We rent reception robots by the week to hotels and conferences. Drivers roll them off vans, guests lean on them, and children tug at the arms. I need a new one: a wheeled robot about 1.5 m tall with a head, two arms and a 13.3-inch landscape touchscreen, because our booking software is laid out for that. It greets guests, reads booking codes, contactless cards and fingerprints, prints on 80 mm ticket paper, issues ID-1 key cards (at least 80 on board) and leads people to their rooms. The head should turn 40 degrees each way and nod. The arms should point straight ahead and wave, and a pulled arm must give way instead of breaking.

It walks guests at 0.7 m/s, up 1:12 ramps and over 8 mm door sills, and passes a 700 mm clear opening. Lobbies have open stairs, so it has to watch the floor, and it must notice when it touches something. Keep it under 60 kg. We run 24 V packs. Count on 85 W on average, for a 9-hour shift. It must stand and survive 100 N from a hand pressing on the screen, pressing straight down on top of the head, or pulling a hanging hand sideways. One stop button has to cut the drive to wheels, arms and head without relying on software, and stop the robot within 0.3 m from walking speed on level stone. When it's dead, one person should shuffle it aside with 60 N. Hotel staff refill paper and cards without taking the body apart. Our crew changes the battery without opening up the electronics.

We'll build 200 a year. We're a small robot assembly shop with two fitters, and we can't pay for steel moulds for anything longer than half a metre.

# The design

**Half the weight on two tyres**

The limit is 60 kg. Adding up the pieces with paper and cards gives about 58, so I use 58 kg, or 569 N, for the loads. A 1:12 ramp then asks 569 / 12 = 47 N of thrust. The robot must also be pushable when dead, which argues against a high-ratio gearbox between motor and floor. I take two gearless hub motors in 140 mm wheels. At 3 N m rated they give 2 x 3 / 0.07 = 86 N, and at 8 N m peak 229 N.

The simple layout is two wheels fixed to the chassis with castors in front and behind. It fails at a ramp's foot. Driving forward, the front and rear castors touch the floor 215 ahead and 281 behind, so the wheels would hang 215 x 281 / 496 / 12 = 10.2 mm clear of it. So each wheel sits on a swinging arm that lets it drop 12 mm and rise 10. The pivot is 105 ahead of the axle and a coil spring presses on the tail, 167 behind the pivot.

The spring has 2 mm wire, 22 outside diameter and 17 coils. Its rate is 81,500 x 2^4 / (8 x 20^3 x 17) = 1.2 N/mm, and squeezed by 57 mm it gives 68 N. Each tyre carries 68 x 167 / 105 plus about 26 N of wheel and arm, 135 N in all. That puts nearly half of the weight on the tyres. The rest stays on six 50 mm castors, which keep a tall body from pitching in a hard stop.

For stopping I weigh a spring-applied brake against shorting the motor windings. A locked brake would stop staff from pushing a dead robot aside. A relay beside each wheel therefore drops out with the stop loop, parts the motor from its driver and shorts it. The drag is about 190 N at 1 m/s, limited by grip. At a friction of 0.5 the tyres hold 2 x 0.5 x 135 / (1 + 0.5 x 90 / 105) = 94 N. At a 0.2 m/s shuffle the drag is 38 N plus rolling resistance. The price is that nothing holds the robot on a slope, so it is parked on level floors only. Stopped on a ramp it would creep away, so each wheel needs a spring-applied parking brake. One lever within the pusher's reach must release both for as long as it is held. Where the brakes fit beside the hub motors, and how the lever's pull gets to them, has still to be worked out.

**A skin that comes off a frame**

A self-supporting shell would save the frame, but the panels that come off for service would then carry the load, and a metre-long moulded shell breaks the tooling limit. I stand four 20 x 20 aluminium profiles on a 3 mm steel deck, above a 4 mm steel chassis plate. They carry four identical aluminium shelves for the card issuer, printer, touch computer and chest board. Bolts pass right through drilled holes in the posts, so every height is fixed without measuring.

The large shells are vacuum formed in ABS, 3 mm thick (2.8 for the front shell), trimmed on a router and painted. The waist is narrower than both skirt and chest, so the body parts along a plane through both flanks and each piece draws forward or backward. Formed sheet scatters, and the joints must absorb that. In front, bent steel bridges are bonded into the shells with 0.1 to 1 mm of adhesive. At the back, screws pull the shell onto rubber washers. Printed nylon strips behind the side seams tie front and back together.

Arms, head shells, visor and reader niche are under half a metre, so these are injection moulded with draft. Guides, ducts and cradles must match double curves in small numbers, so they are sintered in nylon. Brackets are laser cut and bent, and bearing seats are milled or turned.

The laser scanner looks out of a slot from 175 to 210 mm high, under the deck. Its 66 mm opening in the base cover runs on backward, so the front cover slides off past the scanner. The grey band below is the bumper. It floats on six rubber mounts, leads the covers by 7 mm, trips a switch after 2 mm and lands on the chassis after 4.7. A depth sensor tilted 30 degrees down watches the floor ahead, backed by six drop sensors at the rim.

**Hands on the screen, the head and the arms**

A 100 N pull outward at a hanging hand acts 373 mm below the shoulder axis and makes 37 N m.
- The arm's spine is a 48 x 16 channel in 2.5 mm aluminium. It sees about 110 MPa at the hub's lower screws, and yields at 160 or more.
- The 12 mm shaft in 42CrMo4 sees 37,300 / 170 = 220 MPa, of at least 650.
- Its two 6001 bearings, 27 mm apart, take 1,380 N each, against a static rating near 2,360 N.
- The 4 mm shoulder plate sees about 140 MPa beside the bearing block, of at least 240.

Holding the arm straight out needs about 0.7 kg x 9.81 x 0.2 m = 1.4 N m, and the geared stepper is rated at 3. A hard stop would let a guest load it with 100 N x 0.415 m = 41.5 N m. I leave it out and fit a slip coupling at 4.5 N m, which gives way at 11 N on the fingertips along the swing. An absolute encoder on the arm's side keeps the angle after a slip.

A 100 N press at the middle of the glass's lower edge, with the screen's own weight, puts about 19 N m into the screen bracket where it leaves the shoulder plate. Over 140 x 2.5 mm that is about 130 MPa, just under the 140 MPa at which the softest DC01 yields. A press on a lower corner twists the bracket as well, to about 150 MPa, so it is cut from S355MC, which yields at 355.

The head pans on a hollow shaft in two thin 6805 bearings. A stepper drives it through a 3:1 belt, 0.42 x 3 = 1.26 N m, where a brisk turn needs about 0.1. The head's four main leads pass through the 16 mm bore and twist along its length. A 4.4 N m servo tilts the head, which is nearly balanced on its axis.

**Leads, assembly and service**

One trunk carries power, bus and stop loop from the chassis board to the chest board, beside the shelves and clear of the door. Leads to removable shells have loops long enough for the piece to come off by 320 mm before it is unplugged.

Assembly runs upward. Castors and wheel arms go on the chassis, and the forks are screwed down before the springs are fitted, because the springs lift the pivots once the wheels stand on the floor. Next come ballast, electronics, bumper, deck with posts, shelves, and the shoulder plate with its drives. Shells, head, arms and base covers follow, and the battery is last. Then the stop circuit is tested with the wheels raised.

Paper and cards go in through a 204 x 320 mm door in the back, held by four screws. The 24 V, 40 Ah pack comes out through a hatch underneath and plugs itself into a floating socket.

**Check against the brief**

- Height: met, 1,500 mm. Opening of 700: it fits, with 660 over the bumper and 554 over the hanging arms. That leaves 20 mm a side, so steering through is to be tested.
- Mass under 60 kg: about 58 by estimate, to be weighed. What the parking brakes weigh is to come off the ballast.
- Speed of 0.7 m/s: met, the wheels reach 1 m/s. Ramp of 1:12: met for the climb, with 47 N of 86, and at its foot the wheels drop 10.2 mm of the 12 they have. Holding still on it: missed without the parking brakes, since the shorted motors let the robot creep away at up to 47 / 190 = 0.25 m/s.
- Sills of 8 mm: to be tested. I estimate 160 N of the peak 229 for a 10 mm sill, at a crawl. Sills of 20 mm are out of reach.
- Rolling off vans: not shown. The wheels' drop serves ramps up to about 1:10, so the buyer must say how steep the vans' ramps are.
- Nine hours at 24 V: met on capacity as drawn, 85 x 9 = 765 of 960 Wh. The other 195 Wh allow the coils of the parking brakes and shoulder relays 195 / 9 = 21.7 W on average, to be measured. The pack's ageing must come out of the same 195.
- 100 N on the screen: the robot stands. At the top edge the press tips with 87 x 1.17 - 50 x 0.35 = 84 N m, against about 126 from the leaning weight. The bracket holds by estimate, with about 150 MPa of 355 under a press on a lower corner, and that is to be tested.
- 100 N at a hanging hand: met, 71 N m against about 109 with the body leaning on its springs.
- 100 N straight down on the head: missed away from the middle. More than about 40 mm ahead of or behind the tilt axis it overloads the servo, and the head tips onto the shoulders. A slip clutch at the servo must let go first, and a stop on the yoke must catch the head short of the shoulders. A slip loses the head's angle, so at each start the servo must find it again against that stop. How the clutch fits between servo and carrier, and at what torque it slips, has still to be worked out.
- Stop button: met in the wiring, since the loop feeds the relays directly. A raised arm left free would then swing down and could strike a child. So the chest board has a relay for each shoulder motor, which drops out with the loop, parts the motor from its driver and shorts its windings. The arm's sinking speed is to be tested. Stopping within 0.3 m: about 0.2 by estimate, to be tested.
- Shuffling aside with 60 N: about 50 by estimate with the parking brakes released by hand, to be tested.
- Screen, readers and 80 mm tickets: met, with a 294 x 165 mm picture, a reader for each of the three uses and a way for the paper that is 83 mm wide at its narrowest. Cards: met, 100.
- Head: met, 45 degrees each way and a 15-degree nod. Arms: met, 90 degrees forward, and they slip when pulled along their swing. Pulled sideways they stand the 100 N but don't give way: missed. A release between hub and spine must let go above 100 N and below the 100 x 160 / 110 = 145 N at which the spine can yield. The robot tips only at 109 / 0.712 = 153 N.
- Stairs and contact: sensors fitted, to be tested. The bumper's stroke is far shorter than the stopping distance, so the scanner must slow the robot first. A touch above the band, as by a table top, trips no switch: missed until the body has a sensor for it.
- Refilling: met, by the door alone, though staff need a hex key for its four screws. Battery change: missed until there is a service stand. The electronics stay shut, but the hatch is underneath, and 58 kg is too much to lift by hand. The stand must jack the robot up by more than the 108 mm of pack and hatch, and hold it upright. How it grips the base has still to be worked out.
- No long steel moulds: met. The longest moulded piece is the arm, 466 mm. 200 a year with two fitters: not shown until the hours for one robot are counted on a first build.

One weakness lies outside the list. Guests do lean, and a sideways push at shoulder height would tip a robot of 54 kg on a 624 mm base at no more than 530 x 0.187 / 1.085 = 91 N. So the base is 660 mm wide and steps out 18 mm from under the skirt, which puts the castors 18 mm farther out. Wider still, it would use up the room in the doorway. A steel block of 1.4 kg stands on the chassis outside each wheel, and with the larger chassis plate and covers that adds 4 kg low down. That gives at most 569 x 0.205 / 1.085 = 108 N sideways. Obliquely forward it is 569 x 0.188 / 1.085 = 99 N, because the line from the front castor to a side one passes nearer the middle. Both are to be proved by a tipping test. A guest can lean harder, so it stays open what push the buyer wants it to stand, and whether mass or width may grow for that.

Five things are missing from the model that follows, and every one of them holds up its release: the parking brakes with their lever, the head's slip clutch with its stop, the arms' sideways release, the touch sensor above the band, and the service stand.

design.py (build123d, millimetres) builds the pieces and their assembly, and ends with product, the parts list, where each made piece names the folder of its shop programs. Its other words: bodies: what moves as one, the first standing still; joins: how the copies of a body hold; joints: a tree, each at 0 in the pose drawn; stops: copies that meet at the end of a range; couples: gears, screws, belts and cables; rolls: how it runs on the floor; springs: their two ends; cables: drawn only; order: each copy with the way it comes from, and how far; show: about six seconds of the product at work; along: threaded on before the wire is fixed; yearly: how many are made in a year; spec: the ratings, loads, sizes and flows of such a product; drives: what moves each axis; tools: tool points with their payload. Part 1 of 5:

FILE: design.py
"""Reception and guide robot: a wheeled base, a frame under formed shells, two swinging arms and a pan and tilt head."""

import contextlib
import functools
import math

from build123d import *


# ---------------------------------------------------------------- sizes: skin
WALL, SKIRT_WALL = 3, 2.8  # formed body shells; the front shell is drawn deepest
SEAM = 1  # between fixed shells
BOND = 0.1  # glue line
GAP = 0.5  # round what looks through a window

BASE_R = 323  # steps out from under the skirt, for a wide stance
BAND_Z = (37, 88)
BAND_R, BAND_FOOT_R = 330, 318  # the band leads the covers by more than its stroke, and draws in toward the floor
BAND_EDGE = 10
BAND_OPEN_R, BAND_NOTCH_D = 290, 102  # its opening, and the room for each castor's swing
SLOT_Z = 175  # floor of the scanner slot
DECK_Z = 210  # its ceiling
SLOT_RAMP = (-150, -70)  # the floor climbs to the deck between these
COVER_R = ((BASE_R, BAND_Z[1] + SEAM), (319, 155), (312, DECK_Z))  # three points of its flank
COVER_EDGE = 6
RAMP_BLEND = 60
COVER_OPEN = (240, -85, 20)  # under the deck: radius, front edge, which passes under the deck's screw heads, and corners
COVER_SLOT = 66  # from the scanner back to that opening, so that the cover slides off forward

# Body rows: height, half width, then depth, lean of the flank and squareness (%) in front, depth and squareness behind. Depths
BODY = [
    (190, 300, 300, 75, 0, 300, 0),
    (243, 283, 283, 70, 0, 283, 0),
    (312, 258, 258, 64, 0, 257, 0),
    (380, 236, 235, 58, 3, 232, 3),
    (450, 217, 213, 54, 7, 209, 8),
    (520, 198, 194, 50, 12, 187, 14),
    (590, 181, 178, 45, 18, 167, 20),
    (660, 169, 166, 42, 24, 151, 26),
    (730, 168, 160, 42, 28, 142, 32),
    (800, 174, 162, 42, 32, 139, 36),
    (860, 182, 170, 42, 36, 141, 40),
    (915, 194, 183, 42, 42, 145, 44),
    (955, 204, 204, 40, 54, 148, 46),
    (979, 209, 225, 34, 80, 149, 48),
    (1005, 212, 210, 30, 100, 150, 50),
    (1031, 214, 195, 30, 100, 150, 50),
    (1057, 215, 180, 30, 100, 149, 50),
    (1083, 215, 165, 29, 100, 147, 50),
    (1109, 213, 150, 27, 100, 143, 50),
    (1135, 207, 135, 22, 100, 137, 50),
    (1161, 198, 120, 14, 100, 129, 50),
    (1187, 187, 105, 9, 100, 118, 50),
    (1213, 176, 90, 9, 90, 103, 50),
    (1234, 167, 76, 11, 75, 86, 48),
    (1247, 156, 62, 16, 55, 69, 42),
    (1253, 128, 52, 22, 35, 56, 30),
    (1256, 88, 46, 20, 15, 47, 15),
    (1260, 56, 40, 14, 0, 40, 0),
    (1270, 36, 32, 9, 0, 32, 0),
    (1284, 25, 25, 6, 0, 25, 0),
]
SKIRT_Z = (DECK_Z + SEAM, 900)  # the front shell ends under the apron
SHOULDER_TOP_Z = 1277
LAP = 4  # the apron lies this far out from the skirt, and the back grows to meet it
BACK_GROWS = (SKIRT_Z[1], 1000)

# The apron's rim from the side (y, z), from ahead of its U up to the parting
APRON_RIM = [(-335, 205), (-294, 222), (-270, 234), (-242, 257), (-215, 294), (-192, 341), (-173, 403), (-159, 466), (-146, 525), (-126, 596), (-105, 662), (-84, 736), (-61, 800), (-38, 850), (0, 880), (0, 930), (0, 1000), (0, 1320)]
APRON_RISE = 18  # its face above its rim
APRON_BEVEL = 28
APRON_FADES = (820, 975)  # the rise runs out into the chest
APRON_MARGIN = 14  # skin beyond the rim, trimmed off
APRON_CURVES = 15  # the rim runs straight from this point on

SCREEN_LEAN = 30
SCREEN_AT = (-167, 1088)  # middle of the glass: y, z
GLASS = (348, 334, 194, 3)  # width above and below, height, thickness
GLASS_CORNER = (3, 14)
DISPLAY = (294, 165)  # 13.3 inch, 16:9
CAMERA_Z, CAMERA_NOSE = 1182, (19, 10)
FINGER_Z, FINGER_NOSE = 952, (23, 33)  # foot of the arch, and its size
WINDOW_CORNER = 3.5
NICHE_Z, NICHE_W = (802, 932), 170
NICHE_BACK_Y, TRAY_TOP_Z, TRAY_FOOT_Y, TRAY_LEDGE_Z = -132, 854, -160, 825
SCAN_Z, SCAN_WINDOW = 918, (37, 15)
SCOOP_Z, SCOOP_W, SCOOP_SAG, SCOOP_DEEP = (729, 770), 174, 10, 9
PRESENCE_Z, PRESENCE_D = 744, 24
PRESENCE_BALL, PRESENCE_DIP = 18, 30  # its lens looks so far down, at the floor ahead
TICKET_Z, TICKET_SLOT = 642, (93, 5)
CARD_Z, CARD_BEZEL = 587, (78, 10)
SKIRT_WINDOW = (254, 400)  # width and sill, behind the apron
DOOR_Z, DOOR_W, DOOR_CORNER = (480, 800), 204, 24
DOOR_LAP, DOOR_LEDGE = 18, (12, 18)  # its frame behind the shell, and behind the door at the sides and ends

# Arm rows: height, inner face, seam and outer face (x), half depth. Depths
ARM = [
    (670, 219, 223, 227, 4),
    (671, 213, 224, 234, 13),
    (684, 206, 229, 241, 23),
    (712, 198, 236, 251, 33),
    (756, 190, 245, 263, 43),
    (812, 187, 252, 273, 50),
    (880, 197, 255, 278, 54),
    (950, 213, 254, 277, 56),
    (1020, 222, 251, 271, 55),
    (1072, 223, 246, 264, 51),
    (1108, 223, 241, 256, 42),
    (1127, 224, 237, 250, 28),
    (1135, 225, 235, 245, 14),
    (1136, 231, 235, 239, 4),
]
ARM_WALL, ARM_RIM = 2, 0.55  # the halves are bonded so far outboard of the deepest line
ARM_SQUARE = 20  # %
SHOULDER_Z = 1085

# Head rows, as the body's. Depths
HEAD = [
    (1277, 20, 18, 5, 0, 18, 0),
    (1279, 52, 44, 12, 0, 44, 0),
    (1296, 82, 69, 20, 10, 70, 5),
    (1317, 103, 92, 25, 25, 89, 12),
    (1332, 111, 104, 27, 35, 98, 18),
    (1368, 118, 106, 28, 42, 108, 24),
    (1412, 119, 104, 28, 45, 109, 28),
    (1446, 119, 96, 26, 45, 101, 30),
    (1461, 117, 88, 24, 42, 92, 30),
    (1471, 97, 77, 22, 32, 80, 24),
    (1487, 68, 57, 16, 18, 59, 14),
    (1498, 34, 30, 8, 0, 30, 0),
    (1500, 5, 5, 1, 0, 5, 0),
]
HEAD_WALL = 3.5
HEAD_SEAM = 0.6
VISOR_T = 2
VISOR_HALF = 101
VISOR_EDGE = [(0, 1333), (38, 1336), (69, 1346), (90, 1372), (VISOR_HALF, 1420)]  # x, z
VISOR_LAND, VISOR_LAND_Z = 0.8, 1379  # blunts the hidden edge behind each cheek, from this height up
VISOR_LEDGE, VISOR_BROW_Z = 7, 1447  # the face shell backs its rim, and all above the brow
EYE_X, EYE_Z, EYE_D, PUPIL_D = 57, 1416, 45, 27
SMILE_Z, SMILE_R, SMILE_ARC, SMILE_DOTS, SMILE_DOT_D = 1347, 43, 108, 11, 3.8
SMILE_HOLE_D = 4.5  # room for the scatter of all eleven pins; clear adhesive fills it
LENS_Z, LENS_D = 1388, 10
CHIN_HOLE_Z, CHIN_HOLE_D = 1305, 3
TILT_Z = 1370
EAR_X, EAR_D, EAR_DROOP, EAR_RIM, EAR_DOME = 112, 96, 9, 5, 11
NECK_D = 46
NECK_OPENING = (90, 138)  # in the head's underside
SHUT_OFF = 4  # degrees: the least lean of an edge along which a mould's halves shut on each other
LIDAR_Y, LIDAR_TOP_Z = -258, 208
LIDAR_HEAD = (62, 181, 50, 42)  # collar's diameter and top, cone's diameters
SONAR_Z, SONAR_D = 107, 18
SONAR_ANGLES = (266.5, 273.5, 76, 104)  # round the base from +x


# ---------------------------------------------------------------- sizes: inside, all
def grid(dx, dy, x=0, y=0):
    return [(x + i * dx / 2, y + j * dy / 2) for i in (1, -1) for j in (1, -1)]


def paired(*points):
    """Each point and its mirror image in x."""
    return [(side * x, *rest) for x, *rest in points for side in (1, -1)]


def ring_of(d, *angles):
    return [(d / 2 * math.cos(math.radians(a)), d / 2 * math.sin(math.radians(a))) for a in angles]


def around(angles, *points):
    """The points (outward, sideways), turned to each angle round the base."""
    return [(x * c - y * s, x * s + y * c) for c, s in ring_of(2, *angles) for x, y in points]


CLEAR = {3: 3.4, 4: 4.5, 5: 5.5, 6: 6.6}  # clearance holes
PITCH = {3: 0.5, 4: 0.7, 5: 0.8, 6: 1, 8: 1.25}
TAP_DRILL = {3: 2.5, 4: 3.3, 5: 4.2, 6: 5, 8: 6.8}
PRESS_NUT = {3: (4.2, 6.3, 2), 4: (5.4, 8, 2.5), 5: (6.4, 10, 3)}  # for sheet too thin to tap: hole, collar and its height
PRESS_SPIGOT = 2.2
PILOT = 2.3  # for 2.9 tapping screws
INSERT = (5, 6)  # brass inserts M4
SHEET = 2.5  # bent brackets; the inner bend radius is the same
LEAD_IN = 0.5
EDGE_BREAK = 0.3  # on the cut edges of chassis plate and deck; left undrawn
DRAFT = 1  # degrees, on mouldings
BOARD_T = 1.6

# Chassis
CHASSIS_Z, CHASSIS_T, CHASSIS_R = 70, 4, 318
CHASSIS_TOP = CHASSIS_Z + CHASSIS_T
# The band is the bumper: it floats on rubber mounts, trips a switch after 2 mm (about 25 N), and lands on the chassis' rim after 4.7, still ahead of all that is fixed
BAND_SCREWS = ring_of(596, 12, 60, 120, 168, 240, 300)
BAND_MOUNT = (15, CHASSIS_Z - BAND_Z[0] - WALL, 8)  # diameter, height, stud
BUMPER_R, BUMPER_ANGLES, BUMPER_SWITCH, BUMPER_ROLLER = 304, (315, 225, 45, 135), (16, 28, 10.3), (5, 20)  # V3 case; roller and its reach
BUMPER_HOLES = [(5.15, 11.1), (-5.15, -11.1)]
BUMPER_SCREWS = around(BUMPER_ANGLES, *[(BUMPER_R + x, y) for x, y in BUMPER_HOLES])
CASTORS = {  # x, y, and the turn of the fork; no side of their hexagon is nearer than 211 to the middle
    "front": (0, -238, 180),
    **dict(zip(("right", "left", "front right", "front left"), paired((228, 120, -90), (228, -120, -90)))),
    "rear": (0, 258, -90),
}
CASTOR_PLATE, CASTOR_HOLES, CASTOR_TRAIL, CASTOR_WHEEL = (60, 2), 48, 23, (50, 20)
CASTOR_BOLTS = [p for x, y, _ in CASTORS.values() for p in grid(CASTOR_HOLES, CASTOR_HOLES, x, y)]
DROP_R, DROP_ANGLES, DROP_PITCH = 273, (286, 254, 50, 130, 315, 225), 37
DROP_SCREWS = around(DROP_ANGLES, (DROP_R, DROP_PITCH / 2), (DROP_R, -DROP_PITCH / 2))
DROP_LEAD_HOLES, DROP_LEAD_D = around(DROP_ANGLES, (DROP_R - 36, 0)), 14
BATTERY, BATTERY_Y, BATTERY_GAP = (180, 150, 105), -55, 1  # it goes in from below, and plugs itself into the socket on the strap
BATTERY_SOCKET, BATTERY_SOCKET_Y, BATTERY_NOSE, BATTERY_SOCKET_SCREWS = (60, 20, 14), -45, (36, 12, 18), paired((24, 0))
HATCH, HATCH_PITCH = (192, 184), (160, 168)
STRAP_T, STRAP_W, STRAP_FOOT, STRAP_Y = 1.5, 70, 22, BATTERY_Y - 8
STRAP_SCREWS = grid(BATTERY[0] + 26, 30, 0, STRAP_Y)
PAD, PAD_Y, PAD_SQUEEZE = (150, 30, 6), -80, 0.3  # foam between strap and battery
STRAP_RISE = BATTERY[2] - CHASSIS_T + PAD[2] * (1 - PAD_SQUEEZE)
DRIVER, DRIVERS, DRIVER_PITCH = (96, 62, 28), paired((82, 205)), 86  # behind the rear cover
DRIVER_SCREWS = [(x + side * DRIVER_PITCH / 2, y) for x, y in DRIVERS for side in (1, -1)]
RELAY, RELAYS, RELAY_PITCH = (50, 35, 30), paired((155, 120)), 60  # each brakes a wheel: dropped, it shorts the motor's windings
RELAY_SCREWS = [(x, y + side * RELAY_PITCH / 2) for x, y in RELAYS for side in (1, -1)]
IMU_AT, IMU_PITCH = (70, -160), 32
IMU_SCREWS = [(IMU_AT[0] + side * IMU_PITCH / 2, IMU_AT[1]) for side in (1, -1)]
LIDAR_POSTS, LIDAR_POST_H, LIDAR_PLATE_T = [(42, -250), (-42, -250), (0, -183)], 40, 3
LIDAR_Z = CHASSIS_TOP + LIDAR_POST_H + LIDAR_PLATE_T
LIDAR_BODY, LIDAR_PITCH = (60, 52), 44
CHASSIS_BOARD, CHASSIS_BOARD_Y, STANDOFF_H = (190, 120), 108, 10
CHASSIS_BOARD_HOLES = [*grid(178, 108), (0, 54), (0, -54)]
CHASSIS_BOARD_Z = CHASSIS_TOP + STANDOFF_H
NOSE_SPACER = (0, -158)  # behind the scanner, in its blind sector: it props the chassis over the front castor
SPACERS, SPACER_D, SPACER_TAP = [*paired((122, -38), (122, 110)), NOSE_SPACER], 16, 16
BALLAST, BALLAST_X, BALLAST_PITCH = (48, 140, 26), 260, 90  # a block between each wheel and the cover
BALLAST_SCREWS = paired((BALLAST_X, BALLAST_PITCH / 2), (BALLAST_X, -BALLAST_PITCH / 2))
PANEL_Z = 128  # dock contacts and button low at the rear
DOCK_ANGLES, DOCK_HEAD, DOCK_STUD = (82, 98), (22, 3), 16
SOCKET_ANGLE, SOCKET_HOLE, BUTTON_ANGLE, BUTTON_HOLE = 112, 16.2, 68, 19.2
SOCKET_Z = 185  # where the flank has drawn in behind the band's stroke
COVER_PLUG, COVER_PLUG_Y = (34, 36, 13), 262  # all the rear cover's leads end in it, under the cover's top
BEACON_ANGLE, BEACON_Z = 90, 160  # receiver of the dock's beams
# Brackets on the chassis carry the base cover. Both halves are screwed to the two at the seams, the rear half to three more; two back the front half against knocks
BRACKETS_SCREWED, BRACKETS_FRONT = (0, 54, 90, 126, 180), (246, 294)  # degrees
COVER_BRACKET_W, COVER_FOOT_R, COVER_FOOT_SCREWS = 32, 294, [(302, 9), (302, -9)]
COVER_TAB, COVER_TAB_GAP = 8, 0.55  # the flat tab ends so far over its screws; in the middle it stands so far off the round flank
COVER_SCREW_Z, COVER_SCREW_ASIDE = 106, 9
SLOT_PLATE_T, SLOT_PLATE_PLAY = 2, 0.2  # under the cover's slot
SLOT_PLATE_NOSE, SLOT_PLATE_HALF, SLOT_PLATE_RAMP = (38, -250), 52, (-142, 32)  # front corner; half width; the ramp's foot and angle
SLOT_LEG_Y, SLOT_LEG_W, SLOT_LEG_FOOT = -187, 22, 20
SLOT_PLATE_SCREWS = paired((SLOT_PLATE_HALF + 15, SLOT_LEG_Y))

# Wheels, each on a sprung arm
TRACK, WHEEL_D, WHEEL_W = 400, 140, 45
AXLE_Z, AXLE_D, AXLE_FLATS = WHEEL_D / 2, 15, 13
WHEEL_ARM_X, WHEEL_ARM_W = 152, 28
PIVOT_Y, PIVOT_Z, PIVOT_D, PIVOT_L, PIVOT_BOSS = -105, 90, 10, 40, 24
BUSH = (12, 18, 1, 10)  # outside, flange, its thickness, length
CLAMP_L, CLAMP_H, CLAMP_GAP, CLAMP_SEAT = 44, 22, 1, 3
CLAMP_SCREWS = grid(14, 30)
CAP_TOP_Z = AXLE_Z + AXLE_FLATS / 2 - CLAMP_SEAT - CLAMP_GAP
TAIL_Z, TAIL_END_Y, ROD_Y, ROD_SLOT = (95, 107), 76, 62, (15, 10)
FORK_GAP, FORK_LUGS, FORK_BACK, FORK_H = WHEEL_ARM_W + 2 * BUSH[2] + 0.2, (9.7, 13), (-142, -121), 30
FORK_SCREWS = paired((15, -131))
# The springs put nearly half of the weight on the tyres, for grip in braking; the rest keeps the castors down in an emergency stop
SPRING = {"wire": 2, "outer": 22, "active_coils": 17, "free_length": 145, "fitted_length": 88}
ROD_D, ROD_STOP_Z, ROD_HEAD, ROD_TAP = (9, 13), 124, (26, 5), 14
# From a flat floor a wheel drops 12, until the tail's end lies on the chassis, and rises 10, until its top meets the rod's step: ramps of 1:12,
# and the sills of 10 that the castors climb, at a crawl and on the motors' peak torque
TAIL_END, ROD_STEP = (TAIL_END_Y - PIVOT_Y, TAIL_Z[0] - PIVOT_Z), (ROD_Y + ROD_D[1] / 2 - PIVOT_Y, ROD_STOP_Z - PIVOT_Z)
WHEEL_DROP = math.degrees(math.asin((CHASSIS_TOP - PIVOT_Z) / math.hypot(*TAIL_END)) - math.atan2(*TAIL_END[::-1]))
WHEEL_RISE = math.degrees(math.atan2(*ROD_STEP[::-1]) - math.asin((TAIL_Z[1] - PIVOT_Z) / math.hypot(*ROD_STEP)))

# Frame
DECK_T, DECK_R = 3, 286
DECK_TOP = DECK_Z + DECK_T
DECK_CABLE_HOLES, DECK_CABLE_D = paired((160, 115)), 40
POST, POST_SLOT, POST_LIP, POST_TAP = 20, 6.2, 1.6, 15
FRONT_POST, REAR_POST = (105, -55), (80, 70)
POSTS = paired(FRONT_POST, REAR_POST)
TOP_Z, TOP_T, TOP_WING = 1120, 4, (176, 52)  # shoulder plate
GUSSET, GUSSET_SCREWS, GUSSET_FOOT_SCREWS = (100, 70, 24), (28, 58), paired((34, 15))  # width, height, foot
SHELF_Z = {"cards": 505, "printer": 612, "computer": 790, "board": 900}  # top faces
SHELF_FRONT, SHELF_REAR, SHELF_HALF, SHELF_TAB, SHELF_SCREW_DOWN = -92, 42, 88, 25, 15
MODULE_Y, MODULE_PITCH = -25, (80, 90)
MODULE_SCREWS = grid(*MODULE_PITCH, 0, MODULE_Y)
PC, PC_Y, PC_VESA = (124, 124, 42), 12, 100
COMPUTER, PRINTER, ISSUER = (150, 110, 30), (108, 170, 105), (104, 287, 94)
# Printer and issuer are filled through the door, and drawn out through it: the hopper stands behind the printer's shelf, and the roll goes in over it
PRINTER_REAR, ISSUER_REAR, UNIT_SCREWS, UNIT_EAR = 40, 137, grid(122, 84, 0, -38), (10, 3)
PAPER_ROLL, ROLL_AT, ROLL_LIFT = (80, 12, 80), (-4, 50), 70  # outside, core, width; y and height over the shelf
HOPPER, HOPPER_WALL, CARDS = (62, 92, 163), 2.5, (54, 85.6, 76)  # a hundred ISO 7810 ID-1 cards
GUIDE_DEEP, GUIDE_MOUTH_H, GUIDE_WALL, CHUTE_H, CHUTE_IN = 22, 14, 4, 7, 3  # funnels on the apron: each unit's chute has 2.7 of play all round
TICKET_THROAT, CARD_THROAT = (86, 3), (58, 2)
STABILISER, STABILISER_PITCH = (60, 74, 32), 70
STABILISER_SCREWS = paired((STABILISER_PITCH / 2, MODULE_Y))
TIE_HOLES, TIE_HOLE_D = paired((102, 10), (92, 26)), 6  # for the cable ties: the risers run at the sides, clear of the door
MODULE_REAR = MODULE_Y + COMPUTER[1] / 2
CHEST_BOARD = (150, 116)
CHEST_BOARD_Z = SHELF_Z["board"] + STANDOFF_H

# Bridges, bolted through the posts: those in front are bonded into their shells, and the back shell is screwed to the others
BRIDGE_Z = {"skirt": 320, "waist": 745, "lap": 440, "chest": 950, "hem": 344, "back": 1024}
FRONT_BRIDGES, REAR_BRIDGES = ("skirt", "waist", "lap", "chest"), ("hem", "back")
BRIDGE_H, BRIDGE_LEG, BRIDGE_TAB, NUT_TAB = 24, 18, 16, 22  # the legs stand so far outside the posts
LAP_TOE = 13  # degrees: its tabs stay clear of the apron's bevel
CUSHION, CUSHION_GAP = (12, 2), 1.7  # rubber washers take up the back shell's scatter
# Strips behind the side seams tie front and back into one tube: heights of their ends, and of their screws
STRIPS = {"hem": ((222, 555), (280, 490)), "waist": ((557, 890), (650, 830)), "chest": ((985, 1055), (1015,)), "shoulder": ((1135, 1235), (1190,))}
STRIP_LAPS, STRIP_T, STRIP_SCREW_Y, STRIP_BOSS = (20, 32), 3, 20, (11, 9)
DOOR_SCREWS = paired((60, DOOR_Z[0] + 10), (60, DOOR_Z[1] - 10))
NICHE_WALL, NICHE_RIM, CARD_TRAY_T = 2.5, 9, 2
NICHE_FILLET = NICHE_WALL / 2  # in its inside corners
READER_Z, READER_PITCH, SCAN_PITCH, FINGER_BACK_Y = 880, 78, 62, -180
FINGER_READER, FINGER_SCREWS = (27, 30, 14), paired((9, FINGER_Z + 15))
SPEAKERS, SPEAKER_Y, SPEAKER, SPEAKER_PITCH = paired((38, 900)), 120, 66, 53
GRILLE, GRILLE_D = [(0, 0), *ring_of(24, *range(0, 360, 60)), *ring_of(48, *range(0, 360, 30))], 5
FAN_Z, FAN_Y, FAN, FAN_PITCH, FAN_BORE = 410, 188, (80, 25), 71.5, 76
VENT_W, VENT_SLOTS = 5, [(0, 72), (10, 68), (-10, 68), (20, 58), (-20, 58), (30, 38), (-30, 38)]  # height and length
STOP_Z, STOP_HOLE = 1065, 22.3
SCREEN_CASE, SCREEN_VESA = (312, 182, 26), 75
SCREEN_BRACKET_W, SCREEN_SCREWS = 140, paired((58, -55), (13, -55))
SCREEN_PLAY = 6  # slots across and along the slope: the glass is shimmed into the apron's window and tightened from behind
CAMERA_BACK_Y, CAMERA_PITCH = -76, 20

# Shoulders: stations along the axis, from the middle outward
MOTOR, MOTOR_PITCH, MOTOR_PILOT, MOTOR_SHAFT, MOTOR_FLAT = (42.3, 40), 31, 22, (5, 24), 0.5  # NEMA 17
GEARBOX, GEARBOX_X, GEARBOX_SHAFT, GEARBOX_SCREWS = (36, 38), 113, (8, 20), ring_of(28, 45, 135, 225, 315)
MOTOR_BRACKET_W, MOTOR_BRACKET_SCREWS = 48, [(99, 14), (99, -14)]
COUPLING_X, COUPLING_D, COUPLING_SCREWS = (120, 148), 28, (6, 22)
HOME_DISC_X, HOME_DISC_D, HOME_DISC_SCREW, RING_MAGNET = (149, 160), 42, 7.5, (32, 4)  # the ring's bore and width
CAP_T, CAP_SCREWS = 4, grid(38, 38)
BLOCK_X, BLOCK_W, BLOCK_LIP, BLOCK_SCREWS = (165, 203), 48, (3, 24), grid(20, 20, 184)
ARM_BEARING = (12, 28, 8)  # 6001
SHAFT_X, SHAFT_COLLAR, SHAFT_FLAT = (135, 245), 16, 0.8
SLIDE_FIT = 0.02  # only the seat of the locating bearing is k5: the rest of each shaft is so much under size
SHAFT_NOTCH_D = 20  # in the parting of the shells
HUB_X, HUB_FLANGE, HUB_D, HUB_SCREWS = (226, 246), (56, 6), 20, ring_of(44, 60, 120, 240, 300)
KEY, KEY_X, KEY_DEPTH = (4, 10), 236, (2.5, 1.8)  # DIN 6885
ARM_CUP_D, ARM_BOSS_D, PLUG_D = 62, 9, 16
SPINE, SPINE_Z = (48, 16), (735, 1111)  # a channel from the hub to the hand: 110 MPa under 100 N at the tip
SPINE_SCREWS, ARM_PEGS, ARM_PEG_D = paired((11, -55), (11, -330)), [(0, -105), (0, -275)], 8  # y, and height from the shoulder
PEG_HOLE_D, PEG_SLOT = ARM_PEG_D + 0.3, 11  # the upper peg stands in a hole, the lower in a slot along the arm
ARM_RANGE = (-20, 90)  # no hard stop, which a hand would load with 40 N m: the coupling slips, and the encoder on the arm's side of it keeps the angle
PAN_RANGE, TILT_RANGE, OVERRUN = 45, 15, 5  # so far beyond, the pan's pin meets its slot's end, and the head's rim the shoulders
HALL, HALL_PITCH, MAGNET, MAGNET_Z = (10, 22, 12), 14, (4, 2), 5

# Neck: heights
NECK_BEARING = (25, 37, 7)  # 6805
HOUSING_Z, HOUSING_D, HOUSING_PILOT, HOUSING_LIP = (TOP_Z + TOP_T, 1200), 58, (38, 3), 34
HOUSING_SCREWS, NECK_CAP_SCREWS = ring_of(48, 45, 135, 225, 315), ring_of(48, -15, 90, 195)
PAN_SHAFT_Z, PAN_SHAFT_D, PAN_SHAFT_BORE, PAN_STEP, PAN_PILOT = (1097, 1310), 35, 16, (28, 6), (20, 2)
STOP_RING_Z, PAN_PIN_R, PIN, PIN_OUT, PAN_HALL_Y = (1207, 1221), 24, (5, 20), 6, 36
BELT_PITCH, BELT_W, BELT_TEETH, PULLEY_TEETH = 3, 9, 100, (60, 20)  # HTD 3M
PULLEY_Z, PULLEY_HUB_L, PULLEY_FACE, PULLEY_FLANGE_T = 1119.5, 7.5, 10.3, 1.2  # from the hub's end, downward
PULLEY_R = [n * BELT_PITCH / (2 * math.pi) for n in PULLEY_TEETH]
BELT_SPAN = BELT_PITCH * BELT_TEETH - math.pi * sum(PULLEY_R)
PAN_MOTOR_Y = (BELT_SPAN + math.sqrt(BELT_SPAN**2 - 8 * (PULLEY_R[0] - PULLEY_R[1]) ** 2)) / 4
BELT_SLACK, BELT_TAKE_UP = 5.5, 1.5  # the motor slides so far in, for the belt to pass the pulley's flange, and so far out
TOP_CABLE_HOLES, TOP_CABLE_D = paired((58, 48)), 24
COLLAR_GAP = 2.5  # the collar turns so far over the rim of the formed shells, clear of their scatter and their growth in the warm
COLLAR_Z, COLLAR_FOOT_D, COLLAR_SCREWS = (SHOULDER_TOP_Z + COLLAR_GAP, PAN_SHAFT_Z[1]), 62, ring_of(44, 30, 210)

# Head
YOKE_HALF, YOKE_W, YOKE_TOP_Z, YOKE_SCREWS = 32.5, 40, (1378, 1394), ring_of(27, 45, 135, 225, 315)
SERVO, SERVO_AXIS, SERVO_EARS = (40.4, 20, 26.7, 10), 10.1, grid(10, 49.5, 0, -10.1)  # standard size
SERVO_BOOT, SERVO_BOOT_UP, SERVO_NOTCH = (3.4, 3), 4, (4, 6)  # where its lead leaves the case, and the way for it through the yoke: width and height
HORN_X, HORN_SCREWS = 48.5, ring_of(14, 0, 90, 180, 270)
IDLER_BEARING, IDLER_X, IDLER_D, IDLER_FLANGE, IDLER_SCREWS = (6, 19, 6), 42, 24, (42, 3), ring_of(34, 90, 210, 330)  # 626
IDLER_TAP, IDLER_FLOAT = 7, 0.7  # the bearing slides on its pin, and takes up the scatter of yoke and carrier
CARRIER_Y, CARRIER_Z, CARRIER_CHEEK = -47.5, (1318, 1460), 44
FACE_SCREWS = paired((41, 1326), (41, 1452))
FACE_STANDOFFS, FACE_STANDOFF_H = paired((38, 1388), (24, 1436)), 15
FACE_BOARD = [(50, 1338), (82, 1392), (82, 1442)]  # right edge: x, z
LENS_PITCH, LENS_BARREL = 20, 14
MIC_ARRAY_D, MIC_SCREWS, MIC_Y, MIC_DEEP = 66, paired((15, 0)), 38, 15  # so far behind the parting, and under the crown
MIC_HOLES, MIC_HOLE_D = [(0, 0), *ring_of(52, *range(30, 390, 60))], 2.5  # a port for each capsule
SKULL_SCREWS, HEAD_INSERT = paired((103, 1436), (78, 1316)), (4, 5)  # brass inserts M3
FACE_BOSS_D, SKULL_SPIGOT, SKULL_FLOOR = 7.4, 1.5, 3  # the face's bosses stand in sockets of the skull's, and line up the halves
EAR_SPIGOT, EAR_CATCH = 40, 48
EAR_HOLE_D = EAR_SPIGOT + 0.6

# Where the leads plug into the maker's boards: x, y on the board
EDGE_PLUGS = {"front sonar": -43, "front drop": -31, "side drop": -20, "brake": -9, "front bumper": 1, "rear bumper": 10, "rear drop": 20, "bus": 31.5}
CHASSIS_PLUGS = {
    "battery": (-62, -22), "right drive": (66, -47), "left drive": (-66, -47), "trunk": (60, -20), "pc": (-68, 36), "pc link": (66, 36),
    "cover": (-64, 51), "charge": (-14, 53), "imu": (14, 52), "fan": (40, 52),
    **{f"{side} {name}": (x, y) for side, x in (("right", 86), ("left", -86)) for name, y in EDGE_PLUGS.items()},
}
CHEST_PLUGS = {
    "stabiliser": (-12, 50), "stop": (0, 50), "computer": (22, 50), "trunk": (60, 48),
    "left arm": (-24, -26), "pan": (0, -26), "right arm": (24, -26), "screen": (58, -50),
    "left encoder": (-68, -10), "pan home": (-68, 14), "right encoder": (68, -10), "servo": (10, -6), "face": (-10, -6),
}
FACE_PLUG = (64, 1396)  # x, z; on its back


# ---------------------------------------------------------------- skins
def fair(rows, t):
    """The row at t on the fair curve (a cubic B-spline) that the rows control; t counts rows from 0."""
    first, last = ([2 * a - b for a, b in zip(*pair)] for pair in (rows[:2], rows[:-3:-1]))
    i = min(max(int(t), 0), len(rows) - 2)
    f = t - i
    a, b, c, d = (1 - f) ** 3, 3 * f**3 - 6 * f * f + 4, 3 * (f + f * f - f**3) + 1, f**3
    return [(a * p + b * q + c * r + d * s) / 6 for p, q, r, s in zip(*[first, *rows, last][i : i + 4])]


def steps(start, end, count):
    return [start + (end - start) * k / count for k in range(count + 1)]


def root(rising, low, high):
    """Where a rising function passes zero."""
    for _ in range(26):
        middle = (low + high) / 2
        low, high = (middle, high) if rising(middle) < 0 else (low, middle)
    return low


def ease(value, start, end):
    f = min(max((value - start) / (end - start), 0), 1)
    return f**3 * (10 - 15 * f + 6 * f * f)


@functools.cache
def quarter(half, depth, lean, square):
    """Control points of a section between an ellipse and a flat face with leaning flanks."""
    k, face, turn = square / 100, half - lean, math.pi / 16
    swell = (1 - k) * 3 / (2 + math.cos(turn))
    boxy = [*[(face * f, 1) for f in (0, 0.3, 0.58, 0.8, 0.93, 1)], (face + 0.25 * lean, 0.85), (face + 0.8 * lean, 0.45), (half + 0.1 * lean, 0)]
    points = [(swell * half * math.sin(j * turn) + k * x, depth * (swell * math.cos(j * turn) + k * y)) for j, (x, y) in enumerate(boxy)]
    return [(-points[1][0], points[1][1]), *points, *[(x, -y) for x, y in points[-2::-1]]]


def across(half, depth, lean, square, u):
    """The point of that section at u: 0 in the middle of its face, 1 and -1 on the parting."""
    x, y = fair(quarter(half, depth, lean, square), 1 + 8 * abs(u))
    return math.copysign(x, u), y


def front_of(rows, t, u):
    z, half, depth, lean, square = fair(rows, t)[:5]
    x, y = across(half, depth, lean, square, u)
    return Vector(x, -y, z)


def back_of(rows, t, u):
    z, half, *_, depth, square = fair(rows, t)
    x, y = across(half, depth, half / 4, square, u)
    return Vector(-x, y, z)


def normal(skin, t, u):
    here = skin(t, u)
    return (skin(t, u + 1e-4) - here).cross(skin(t + 1e-4, u) - here).normalized()


def lifted(skin, t, u, by):
    return skin(t, u) + normal(skin, t, u) * by


def lofted(skins, levels, by=0, spans=32, reach=lambda t: 1):
    """The solid inside one or two skins, moved out or in along their normals."""
    wires = []
    for t in levels:
        ribs = [[lifted(skin, t, u, by) for u in steps(-reach(t), reach(t), spans)] for skin in skins]
        if t in (levels[0], levels[-1]):
            level = sum(p.Z for rib in ribs for p in rib) / len(ribs) / (spans + 1)
            ribs = [[Vector(p.X, p.Y, level) for p in rib] for rib in ribs]
        if len(ribs) == 2:
            ribs[1][0], ribs[1][-1] = ribs[0][-1], ribs[0][0]
        edges = [Edge.make_spline(rib, parameters=list(range(spans + 1))) for rib in ribs]
        wires.append(Wire(edges if len(edges) == 2 else [edges[0], Edge.make_line(ribs[0][-1], ribs[0][0])]))
    return Solid.make_loft(wires)


def spot(skin, rows, x, z, by=0):
    """The plane that touches a skin at x and z."""
    t, u = 0, 0
    for _ in range(4):
        t = root(lambda t: lifted(skin, t, u, by).Z - z, 0, len(rows) - 1)
        way = math.copysign(1, skin(t, 1).X)
        u = root(lambda u: way * (lifted(skin, t, u, by).X - x), -1, 1)
    out = normal(skin, t, u)
    return Plane(lifted(skin, t, u, by), Vector(0, 0, 1).cross(out), out)


def skirt_skin(t, u):
    return front_of(BODY, t, u)


def back_skin(t, u):
    return lifted(functools.partial(back_of, BODY), t, u, LAP * ease(fair(BODY, t)[0], *BACK_GROWS))


@functools.cache
def apron_rim():
    return [complex(y - SEAM / 2, z) for y, z in (fair(APRON_RIM, t) for t in steps(0, len(APRON_RIM) - 1, 10 * (len(APRON_RIM) - 1)))]


def inside_rim(p):
    """How far a point lies ahead of the apron's rim, seen from the side."""
    here, rim = complex(p.Y, p.Z), apron_rim()
    k = min(range(1, len(rim) - 1), key=lambda k: abs(rim[k] - here))
    sides = [((here - a) / (b - a), abs(b - a)) for a, b in (rim[k - 1 : k + 1], rim[k : k + 2])]
    return min((math.copysign(abs(w - min(max(w.real, 0), 1)) * length, w.imag) for w, length in sides), key=abs)


def apron_skin(t, u):
    """The skirt's skin, raised inside the rim over a bevel with a rounded crest."""
    p = lifted(skirt_skin, t, u, LAP)
    slope = inside_rim(p) / APRON_BEVEL
    rise = 1 if slope > 1.25 else slope - max(slope - 0.75, 0) ** 2
    return p - Vector(0, APRON_RISE * rise * (1 - ease(p.Z, *APRON_FADES)), 0)


@functools.cache
def apron_reach(t):
    return root(lambda u: -APRON_MARGIN - inside_rim(lifted(skirt_skin, t, u, LAP)), 0, 1.5)


def arm_inner_skin(t, u):
    z, inner, seam, _, half = fair(ARM, t)
    y, x = across(half, seam - inner, half / 4, ARM_SQUARE, u)
    return Vector(seam - x, -y, z)


def arm_outer_skin(t, u):
    z, _, seam, outer, half = fair(ARM, t)
    y, x = across(half, outer - seam, half / 4, ARM_SQUARE, u)
    return Vector(seam + x, y, z)


face_skin = functools.partial(front_of, HEAD)
nape_skin = functools.partial(back_of, HEAD)


@functools.cache
def skirt_solid(by=0):
    return lofted([skirt_skin], steps(0, 11.4, 23), by)


@functools.cache
def back_solid(by=0):
    return lofted([back_skin], [*steps(0, 12, 24), *steps(13, 21, 8), *steps(21.5, len(BODY) - 1, 15)], by)


@functools.cache
def apron_solid(by=0):
    low = [0.5 + 2.5 * f**1.7 for f in steps(0, 1, 22)]
    return lofted([apron_skin], [*low, *steps(3.3, 11, 20), *steps(11.3, 15, 12), *steps(15.6, 21, 7), *steps(21.5, len(BODY) - 1, 16)], by, 56, apron_reach)


@functools.cache
def arm_solid(by=0):
    return lofted([arm_outer_skin, arm_inner_skin], steps(0, len(ARM) - 1, 26), by, 20)


@functools.cache
def head_solid(by=0):
    return lofted([face_skin, nape_skin], steps(0, len(HEAD) - 1, 30), by, 20)


# ---------------------------------------------------------------- features that many pieces share
UP, DOWN = (Align.CENTER, Align.CENTER, Align.MIN), (Align.CENTER, Align.CENTER, Align.MAX)
FAR = 400
FRONT = Plane.XZ  # sketches seen from the front; they extrude toward the viewer


def facing(point, way, x=None):
    """A place whose z axis points that way."""
    return Plane(point, x, way).location if x else Plane(point, z_dir=way).location


def holes(points, d):
    with Locations(*points):
        Circle(d / 2, mode=Mode.SUBTRACT)


def bores(places, d, depth):
    with Locations(*places):
        Cylinder(d / 2, depth, align=DOWN, mode=Mode.SUBTRACT)


def drilled(places, d, depth):
    """Blind holes that end in the drill's point."""
    bores(places, d, depth)
    with Locations(*places), Locations((0, 0, -depth)):
        Cone(0, d / 2, 0.3 * d, align=DOWN, mode=Mode.SUBTRACT)


def bosses(places, d, depth, mode=Mode.ADD):
    """Moulded: d at each place, and growing with their draft below it."""
    with Locations(*places):
        Cone(d / 2 + depth * math.tan(math.radians(0.6 * DRAFT)), d / 2, depth, align=DOWN, mode=mode)


def tapped(places, d, depth):
    """Blind threads, drilled three pitches deeper."""
    bores(places, d, depth)
    bores(places, TAP_DRILL[d], depth + 3 * PITCH[d])


def block(x, y, z, mode=Mode.ADD):
    """A box between three pairs of coordinates."""
    with Locations((sum(x) / 2, sum(y) / 2, sum(z) / 2)):
        Box(*(abs(b - a) for a, b in (x, y, z)), mode=mode)


def turned(*corners):
    """Revolves corners (diameter, z, and a chamfer if there is one) about z."""
    with BuildSketch(Plane.XZ) as half:
        Polygon(*[(d / 2, z) for d, z, *_ in corners], align=None)
        for d, z, *edge in corners:
            if edge:
                chamfer(half.vertices().sort_by_distance((d / 2, z))[0], edge[0])
    revolve(half.sketch, Axis.Z)


def bent(plane, line, width, t=SHEET):
    """Adds a strip whose middle follows the line, bent with an inner radius of its thickness."""
    points = [complex(*p) for p in line]
    ways = [(b - a) / abs(b - a) for a, b in zip(points, points[1:])]
    mitres = [1j * t / 2 * (a + b) / (1 + (a / b).real) for a, b in zip([ways[0], *ways], [*ways, ways[-1]])]
    with BuildSketch(plane) as side:
        Polygon(*[(p.real, p.imag) for p in [*(p - m for p, m in zip(points, mitres)), *[p + m for p, m in zip(points, mitres)][::-1]]], align=None)
        for p, m, a, b in zip(points[1:], mitres[1:], ways, ways[1:]):
            inner = m if (b / a).imag > 0 else -m
            for corner, radius in ((p + inner, t), (p - inner, 2 * t)):
                fillet(side.vertices().sort_by_distance((corner.real, corner.imag))[0], radius)
    extrude(side.sketch, width / 2, both=True)


def windows(sketch, way=1, mode=Mode.SUBTRACT):
    """Runs a sketch of the front view through the front (1) or the back (-1) of the robot."""
    extrude(FRONT * sketch, FAR, dir=(0, -way, 0), mode=mode)


def rounded(w, h, r, x=0, y=0):
    with BuildSketch() as shape:
        with Locations((x, y)):
            RectangleRounded(w, h, r)
    return shape.sketch


def discs(points, d):
    with BuildSketch() as shape:
        with Locations(*points):
            Circle(d / 2)
    return shape.sketch


# ---------------------------------------------------------------- base shells
@functools.cache
def band_solid(by=0):
    flare, height = (BAND_R - BAND_FOOT_R) / (BAND_Z[1] - BAND_Z[0]), BAND_Z[1] - BAND_Z[0] + 10
    with BuildPart() as bowl:
        with Locations((0, 0, BAND_Z[0] - by)):
            Cone(BAND_FOOT_R + by * (1 - flare), BAND_FOOT_R + by + height * flare, height + by, align=UP)
        fillet(bowl.edges().sort_by(Axis.Z)[0], BAND_EDGE + by)
    return bowl.part


def band_opening():
    with BuildSketch() as plan:
        Circle(BAND_OPEN_R)
        with Locations(*[(x, y) for x, y, _ in CASTORS.values()]):
            Circle(BAND_NOTCH_D / 2)
    return plan.sketch


def make_base_band():
    with BuildPart() as band:
        add(band_solid())
        split(bisect_by=Plane.XY.offset(BAND_Z[1]), keep=Keep.BOTTOM)
        add(band_solid(-WALL), mode=Mode.SUBTRACT)
        extrude(band_opening(), FAR, dir=(0, 0, 1), mode=Mode.SUBTRACT)
        bores([(*p, BAND_Z[1]) for p in BAND_SCREWS], CLEAR[4], FAR)
    return band.part


@functools.cache
def cover_flank():
    return Edge.make_three_point_arc(*[(r, 0, z) for r, z in COVER_R])


def on_cover(angle, z):
    """A place on the base cover's flank, its z axis outward."""
    centre, radius = cover_flank().arc_center, cover_flank().radius
    rise = math.asin((z - centre.Z) / radius)
    return Rot(0, 0, angle) * facing((centre.X + radius * math.cos(rise), 0, z), (math.cos(rise), 0, math.sin(rise)), (0, 1, 0))


def cover_profile(z, by):
    """Radius and height on the flank, or on a face so far outside it."""
    centre, radius = cover_flank().arc_center, cover_flank().radius + by
    return centre.X + math.sqrt(radius**2 - (z - centre.Z) ** 2), z


def tab_screws(angle):
    """The places of a bracket's screws in the covers."""
    return [on_cover(angle, COVER_SCREW_Z) * Pos(side * COVER_SCREW_ASIDE, 0) for side in (1, -1) if angle in BRACKETS_SCREWED]


COVER_SCREWS = [seat for a in BRACKETS_SCREWED for seat in tab_screws(a)]
COVER_HOLES = [
    *[(on_cover(a, SONAR_Z), SONAR_D + 0.2) for a in SONAR_ANGLES],
    *[(on_cover(a, PANEL_Z), CLEAR[6]) for a in DOCK_ANGLES],
    *[(place, CLEAR[4]) for place in COVER_SCREWS],
    (on_cover(BEACON_ANGLE, BEACON_Z), SONAR_D + 0.2),
    (on_cover(SOCKET_ANGLE, SOCKET_Z), SOCKET_HOLE),
    (on_cover(BUTTON_ANGLE, PANEL_Z), BUTTON_HOLE),
]


@functools.cache
def cover_solid(by=0):
    flank = [cover_profile(z, by) for z in (COVER_R[0][1] - 10, SLOT_Z, DECK_Z + 10)]
    shift = -by * math.tan(math.atan2(DECK_Z - SLOT_Z, SLOT_RAMP[1] - SLOT_RAMP[0]) / 2)
    with BuildPart() as cap:
        with BuildSketch(Plane.XZ):
            with BuildLine():
                ThreePointArc(*flank)
                Polyline(flank[2], (0, flank[2][1]), (0, flank[0][1]), flank[0])
            make_face()
        revolve(axis=Axis.Z)
        with BuildSketch(Plane.YZ) as side:  # the floor of the scanner slot, and its ramp
            Polygon((-FAR, 0), (FAR, 0), (FAR, DECK_Z + by), (SLOT_RAMP[1] + shift, DECK_Z + by), (SLOT_RAMP[0] + shift, SLOT_Z + by), (-FAR, SLOT_Z + by), align=None)
            for y, blend in zip(SLOT_RAMP, (RAMP_BLEND - by, RAMP_BLEND + by)):
                fillet(side.vertices().filter_by_position(Axis.X, y - 5, y + 5), blend)
        extrude(amount=FAR, both=True, mode=Mode.INTERSECT)
        middles = [(e, e.position_at(0.5)) for e in cap.edges()]
        fillet([e for e, p in middles if p.Z > SLOT_Z - 5 and math.hypot(p.X, p.Y) > DECK_R], COVER_EDGE + by)
    return cap.part


def cover_openings():
    radius, front, corner = COVER_OPEN
    with BuildSketch() as plan:
        Circle(radius)
        with Locations((0, front - FAR)):
            Rectangle(2 * FAR, 2 * FAR, mode=Mode.SUBTRACT)
        fillet(plan.vertices().filter_by_position(Axis.Y, front - 1, front + 1), corner)
        with Locations((0, LIDAR_Y / 2)):
            SlotCenterToCenter(-LIDAR_Y, COVER_SLOT, 90)
        fillet(plan.vertices().sort_by_distance((0, front))[:2], COVER_EDGE)  # lead-in
    return plan.sketch


def cover_holes(way):
    return [(place, d) for place, d in COVER_HOLES if place.position.Y * way > 0]


def cover_half(way):
    """The front (-1) or the rear (1); their seams go on from the body's."""
    with BuildPart() as cover:
        block((-FAR, FAR), (way * SEAM / 2, way * FAR), (COVER_R[0][1], FAR))
        add(cover_solid(), mode=Mode.INTERSECT)
        add(cover_solid(-WALL), mode=Mode.SUBTRACT)
        extrude(cover_openings(), FAR, dir=(0, 0, 1), mode=Mode.SUBTRACT)
        for place, d in cover_holes(way):
            bores([place * Pos(0, 0, 1)], d, 2 * WALL)
    return cover.part


def make_base_cover():  # slides off forward, and lays the scanner and its plate's screws open
    return cover_half(-1)

def make_slot_plate():
    """Stands on the chassis behind the scanner, and shuts the cover's slot; the slot's edges slide onto it."""
    t, top, tongue, (knee, slope) = SLOT_PLATE_T, SLOT_Z - WALL - SLOT_PLATE_PLAY, COVER_SLOT / 2 - GAP, SLOT_PLATE_RAMP
    middle, foot, end, leg = top - t / 2, CHASSIS_TOP + t / 2, DECK_Z - 2 * t, SLOT_PLATE_HALF + 1.5 * t
    edge = [SLOT_PLATE_NOSE, (SLOT_PLATE_HALF, SLOT_LEG_Y - SLOT_LEG_W), (SLOT_PLATE_HALF, SLOT_LEG_Y + SLOT_LEG_W), (tongue, NOSE_SPACER[1]), (tongue, knee - 2 * t)]
    with BuildPart() as plate:
        with BuildSketch(Plane.XY.offset(top)):
            Polygon(*edge, *[(-x, y) for x, y in edge[::-1]], align=None)
            holes([(0, LIDAR_Y)], COVER_SLOT)
        extrude(amount=-t)
        bent(Plane.YZ, [(knee - 3 * t, middle), (knee, middle), (knee + (end - middle) / math.tan(math.radians(slope)), end)], 2 * tongue, t)
        bent(FRONT.offset(-SLOT_LEG_Y), [(-leg - SLOT_LEG_FOOT, foot), (-leg, foot), (-leg, middle), (leg, middle), (leg, foot), (leg + SLOT_LEG_FOOT, foot)], SLOT_LEG_W, t)
        bores([(*NOSE_SPACER, top)], SPACER_D + 2, t)
        bores([(*LIDAR_POSTS[2], top)], 8, t)  # for the key, over the scanner plate's rear screw
        bores([(*p, CHASSIS_TOP + t) for p in SLOT_PLATE_SCREWS], CLEAR[4], t)
    return plate.part


def make_rear_cover():  # slides off backward, and lays the fuses, the chassis board and the wheel drivers open
    return cover_half(1)


def make_cover_bracket():
    """At angle 0. Its leg leans with the cover's flank."""
    tab, foot = on_cover(0, COVER_SCREW_Z) * Pos(0, 0, -WALL - COVER_TAB_GAP), CHASSIS_TOP + SHEET / 2
    middle, top = ((tab * Pos(0, rise, -SHEET / 2)).position for rise in (0, COVER_TAB))
    knee = top.X + (middle.X - top.X) * (top.Z - foot) / (top.Z - middle.Z)
    with BuildPart() as bracket:
        bent(Plane.XZ, [(COVER_FOOT_R, foot), (knee, foot), (top.X, top.Z)], COVER_BRACKET_W)
        bores([(*p, CHASSIS_TOP + SHEET) for p in COVER_FOOT_SCREWS], PRESS_NUT[4][0], SHEET)
        bores([tab * Pos(side * COVER_SCREW_ASIDE, 0) for side in (1, -1)], PRESS_NUT[4][0], SHEET)
    return bracket.part


# ---------------------------------------------------------------- body shells
SCREEN = Plane((0, *SCREEN_AT), (1, 0, 0), (0, -math.cos(math.radians(SCREEN_LEAN)), math.sin(math.radians(SCREEN_LEAN))))
STOP_BUTTON = spot(back_skin, BODY, 0, STOP_Z)


def shaft_notches():
    with BuildSketch(Plane.YZ) as side:
        with Locations((0, SHOULDER_Z)):
            Circle(SHAFT_NOTCH_D / 2)
    extrude(side.sketch, FAR, both=True, mode=Mode.SUBTRACT)


def skirt_window():
    width, sill = SKIRT_WINDOW
    return rounded(width, SKIRT_Z[1] + 30 - sill, 20, 0, (SKIRT_Z[1] + 30 + sill) / 2)


def make_front_shell():
    with BuildPart() as shell:
        block((-FAR, FAR), (-FAR, -SEAM / 2), SKIRT_Z)
        add(skirt_solid(), mode=Mode.INTERSECT)
        add(skirt_solid(-SKIRT_WALL), mode=Mode.SUBTRACT)
        windows(skirt_window())
    return shell.part


def door_outline(gap=0):
    return rounded(DOOR_W + 2 * gap, DOOR_Z[1] - DOOR_Z[0] + 2 * gap, DOOR_CORNER + gap, 0, sum(DOOR_Z) / 2)


def door_way():
    return rounded(DOOR_W - 2 * DOOR_LEDGE[0], DOOR_Z[1] - DOOR_Z[0] - 2 * DOOR_LEDGE[1], DOOR_CORNER - DOOR_LEDGE[0], 0, sum(DOOR_Z) / 2)


def on_back(points):
    return [spot(back_skin, BODY, x, z).location for x, z in points]


def on_flanks(z):
    """The places on the back shell's right and left flank where a screw goes into a seam strip."""
    t = root(lambda t: back_skin(t, -1).Z - z, 0, len(BODY) - 1)
    u = root(lambda u: back_skin(t, u).Y - STRIP_SCREW_Y, -1, 0)
    return [facing(back_skin(t, side * u), normal(back_skin, t, side * u)) for side in (1, -1)]


DOOR_SEATS = on_back(DOOR_SCREWS)
TAB_SEATS = {name: on_back(paired((REAR_POST[0] + BRIDGE_LEG - NUT_TAB / 2 - 2, BRIDGE_Z[name]))) for name in REAR_BRIDGES}
STRIP_SEATS = {name: list(zip(*map(on_flanks, screws))) for name, (_, screws) in STRIPS.items()}  # right, left
TAB_SCREWS = [seat for seats in TAB_SEATS.values() for seat in seats]
STRIP_SCREWS = [seat for sides in STRIP_SEATS.values() for seats in sides for seat in seats]


def through_skin(seats, d, depth=WALL):
    bores([seat * Pos(0, 0, 1) for seat in seats], d, depth + 2)


def vent_slots():
    with BuildSketch() as vent:
        for rise, length in VENT_SLOTS:
            with Locations((0, FAN_Z + rise)):
                SlotOverall(length, VENT_W)
    return vent.sketch


GRILLE_HOLES = [(x + dx, z + dz) for x, z in SPEAKERS for dx, dz in GRILLE]


def make_back_shell():
    with BuildPart() as shell:
        block((-FAR, FAR), (SEAM / 2, FAR), (SKIRT_Z[0], SHOULDER_TOP_Z))
        add(back_solid(), mode=Mode.INTERSECT)
        add(back_solid(-WALL), mode=Mode.SUBTRACT)
        windows(door_outline(SEAM) + vent_slots() + discs(GRILLE_HOLES, GRILLE_D), -1)
        through_skin(TAB_SCREWS + STRIP_SCREWS, CLEAR[4])
        bores([STOP_BUTTON.offset(1).location], STOP_HOLE, 2 * WALL)
        shaft_notches()
    return shell.part


def make_service_door():
    with BuildPart() as door:
        extrude(FRONT.offset(-REAR_POST[1]) * door_outline(), FAR, dir=(0, 1, 0))
        add(back_solid(), mode=Mode.INTERSECT)
        add(back_solid(-WALL), mode=Mode.SUBTRACT)
        through_skin(DOOR_SEATS, CLEAR[4])
    return door.part


def make_door_frame():
    """Bonded behind the opening: a ledge all round for the door, and its nuts."""
    half = DOOR_W / 2 + DOOR_LAP
    with BuildPart() as frame:
        block((-half, half), (REAR_POST[1], FAR), (DOOR_Z[0] - DOOR_LAP, DOOR_Z[1] + DOOR_LAP))
        add(back_solid(-WALL - BOND / 2), mode=Mode.INTERSECT)
        add(back_solid(-2 * WALL - BOND / 2), mode=Mode.SUBTRACT)
        windows(door_way(), -1)
        through_skin(DOOR_SEATS, PRESS_NUT[4][0], 2 * WALL)
    return frame.part


def seam_strip(name, front, wall):
    """The right one. Bonded behind the edge of the shell in front, it laps under the back shell, which is screwed to it."""
    heights, seats, laps = STRIPS[name][0], STRIP_SEATS[name][0], []
    for solid, under, y in ((front, wall + BOND, (-STRIP_LAPS[0], -SEAM / 2)), (back_solid, WALL + BOND / 2, (SEAM / 2, STRIP_LAPS[1]))):
        with BuildPart() as lap:
            block((0, FAR), y, heights)
            add(solid(-under), mode=Mode.INTERSECT)
            add(solid(-under - STRIP_T), mode=Mode.SUBTRACT)
        laps.append(lap.part)
    with BuildPart() as strip:
        add(laps)
        extrude(Pos(-STRIP_T / 2, SEAM / 2) * laps[0].faces().sort_by(Axis.Y)[-1], STRIP_T, dir=(0, 1, 0), both=True)  # a rib behind the seam
        with Locations(*[seat * Pos(0, 0, -WALL - 1) for seat in seats]):
            Cylinder(STRIP_BOSS[0] / 2, STRIP_BOSS[1] - 1, align=DOWN)
        through_skin(seats, INSERT[0], WALL + STRIP_BOSS[1])
    return strip.part


@functools.cache
def make_right_hem_strip():
    return seam_strip("hem", skirt_solid, SKIRT_WALL)


def make_left_hem_strip():
    return mirror(make_right_hem_strip(), Plane.YZ)


@functools.cache
def make_right_waist_strip():
    return seam_strip("waist", skirt_solid, SKIRT_WALL)


def make_left_waist_strip():
    return mirror(make_right_waist_strip(), Plane.YZ)


@functools.cache
def make_right_chest_strip():
    return seam_strip("chest", apron_solid, WALL)


def make_left_chest_strip():
    return mirror(make_right_chest_strip(), Plane.YZ)


@functools.cache
def make_right_shoulder_strip():
    return seam_strip("shoulder", apron_solid, WALL)


def make_left_shoulder_strip():
    return mirror(make_right_shoulder_strip(), Plane.YZ)


def glass_outline(above, below, low, high, corners):
    with BuildSketch() as shape:
        Polygon((-below / 2, low), (below / 2, low), (above / 2, high), (-above / 2, high), align=None)
        fillet(shape.vertices().group_by(Axis.Y)[-1], corners[0])
        fillet(shape.vertices().group_by(Axis.Y)[0], corners[1])
    return shape.sketch


def arch(gap=0):
    """The fingerprint reader's nose from the front."""
    w, h = FINGER_NOSE
    with BuildSketch() as shape:
        with Locations((0, FINGER_Z + h / 2)):
            Rectangle(w + 2 * gap, h + 2 * gap)
        fillet(shape.vertices().group_by(Axis.Y)[-1], w / 2 + gap - 0.5)
        fillet(shape.vertices().group_by(Axis.Y)[0], 2 + gap)
    return shape.sketch


def scoop_outline():
    (low, high), half = SCOOP_Z, SCOOP_W / 2
    with BuildSketch() as shape:
        with BuildLine():
            Polyline((-half, high), (-half, low), (half, low), (half, high))
            ThreePointArc((half, high), (0, high - SCOOP_SAG), (-half, high))
        make_face()
        fillet(shape.vertices(), WINDOW_CORNER)
    return shape.sketch


def niche_outline(rim=0):
    return rounded(NICHE_W + 2 * rim, NICHE_Z[1] - NICHE_Z[0] + 2 * rim, WINDOW_CORNER + rim, 0, sum(NICHE_Z) / 2)


def apron_windows():
    above, below, height, thick = GLASS
    low, high = (SCREEN.from_local_coords(p).Z for p in ((0, -height / 2, -thick), (0, height / 2, 0)))
    with BuildSketch() as slots:
        with Locations((0, CAMERA_Z)):
            SlotOverall(CAMERA_NOSE[0] + 2 * GAP, CAMERA_NOSE[1] + 2 * GAP)
        with Locations((0, TICKET_Z)):
            SlotOverall(*TICKET_SLOT)
        with Locations((0, CARD_Z)):
            RectangleRounded(CARD_BEZEL[0] + 2 * GAP, CARD_BEZEL[1] + 2 * GAP, 2 + GAP)
    screen = glass_outline(above + 2 * GAP, below + 2 * GAP, low - GAP, high + GAP, (GLASS_CORNER[0] + GAP, GLASS_CORNER[1] - 2))
    return [screen, niche_outline(), scoop_outline(), arch(GAP), slots.sketch]


def apron_rim_line():
    return [(p.real, p.imag) for p in apron_rim()[: 10 * APRON_CURVES + 1]]


def make_apron():
    rim = apron_rim_line()
    with BuildPart() as apron:
        with BuildSketch(Plane.YZ):  # all that lies ahead of the rim
            with BuildLine():
                Spline(*rim)
                Polyline(rim[-1], (-SEAM / 2, SHOULDER_TOP_Z), (-FAR, SHOULDER_TOP_Z), (-FAR, rim[0][1]), rim[0])
            make_face()
        extrude(amount=FAR, both=True)
        add(apron_solid(), mode=Mode.INTERSECT)
        add(apron_solid(-WALL), mode=Mode.SUBTRACT)
        windows(Sketch() + apron_windows())
        shaft_notches()
    return apron.part


def inside_of(skin):
    return skirt_solid(-SKIRT_WALL) if skin is skirt_skin else apron_solid(-WALL)
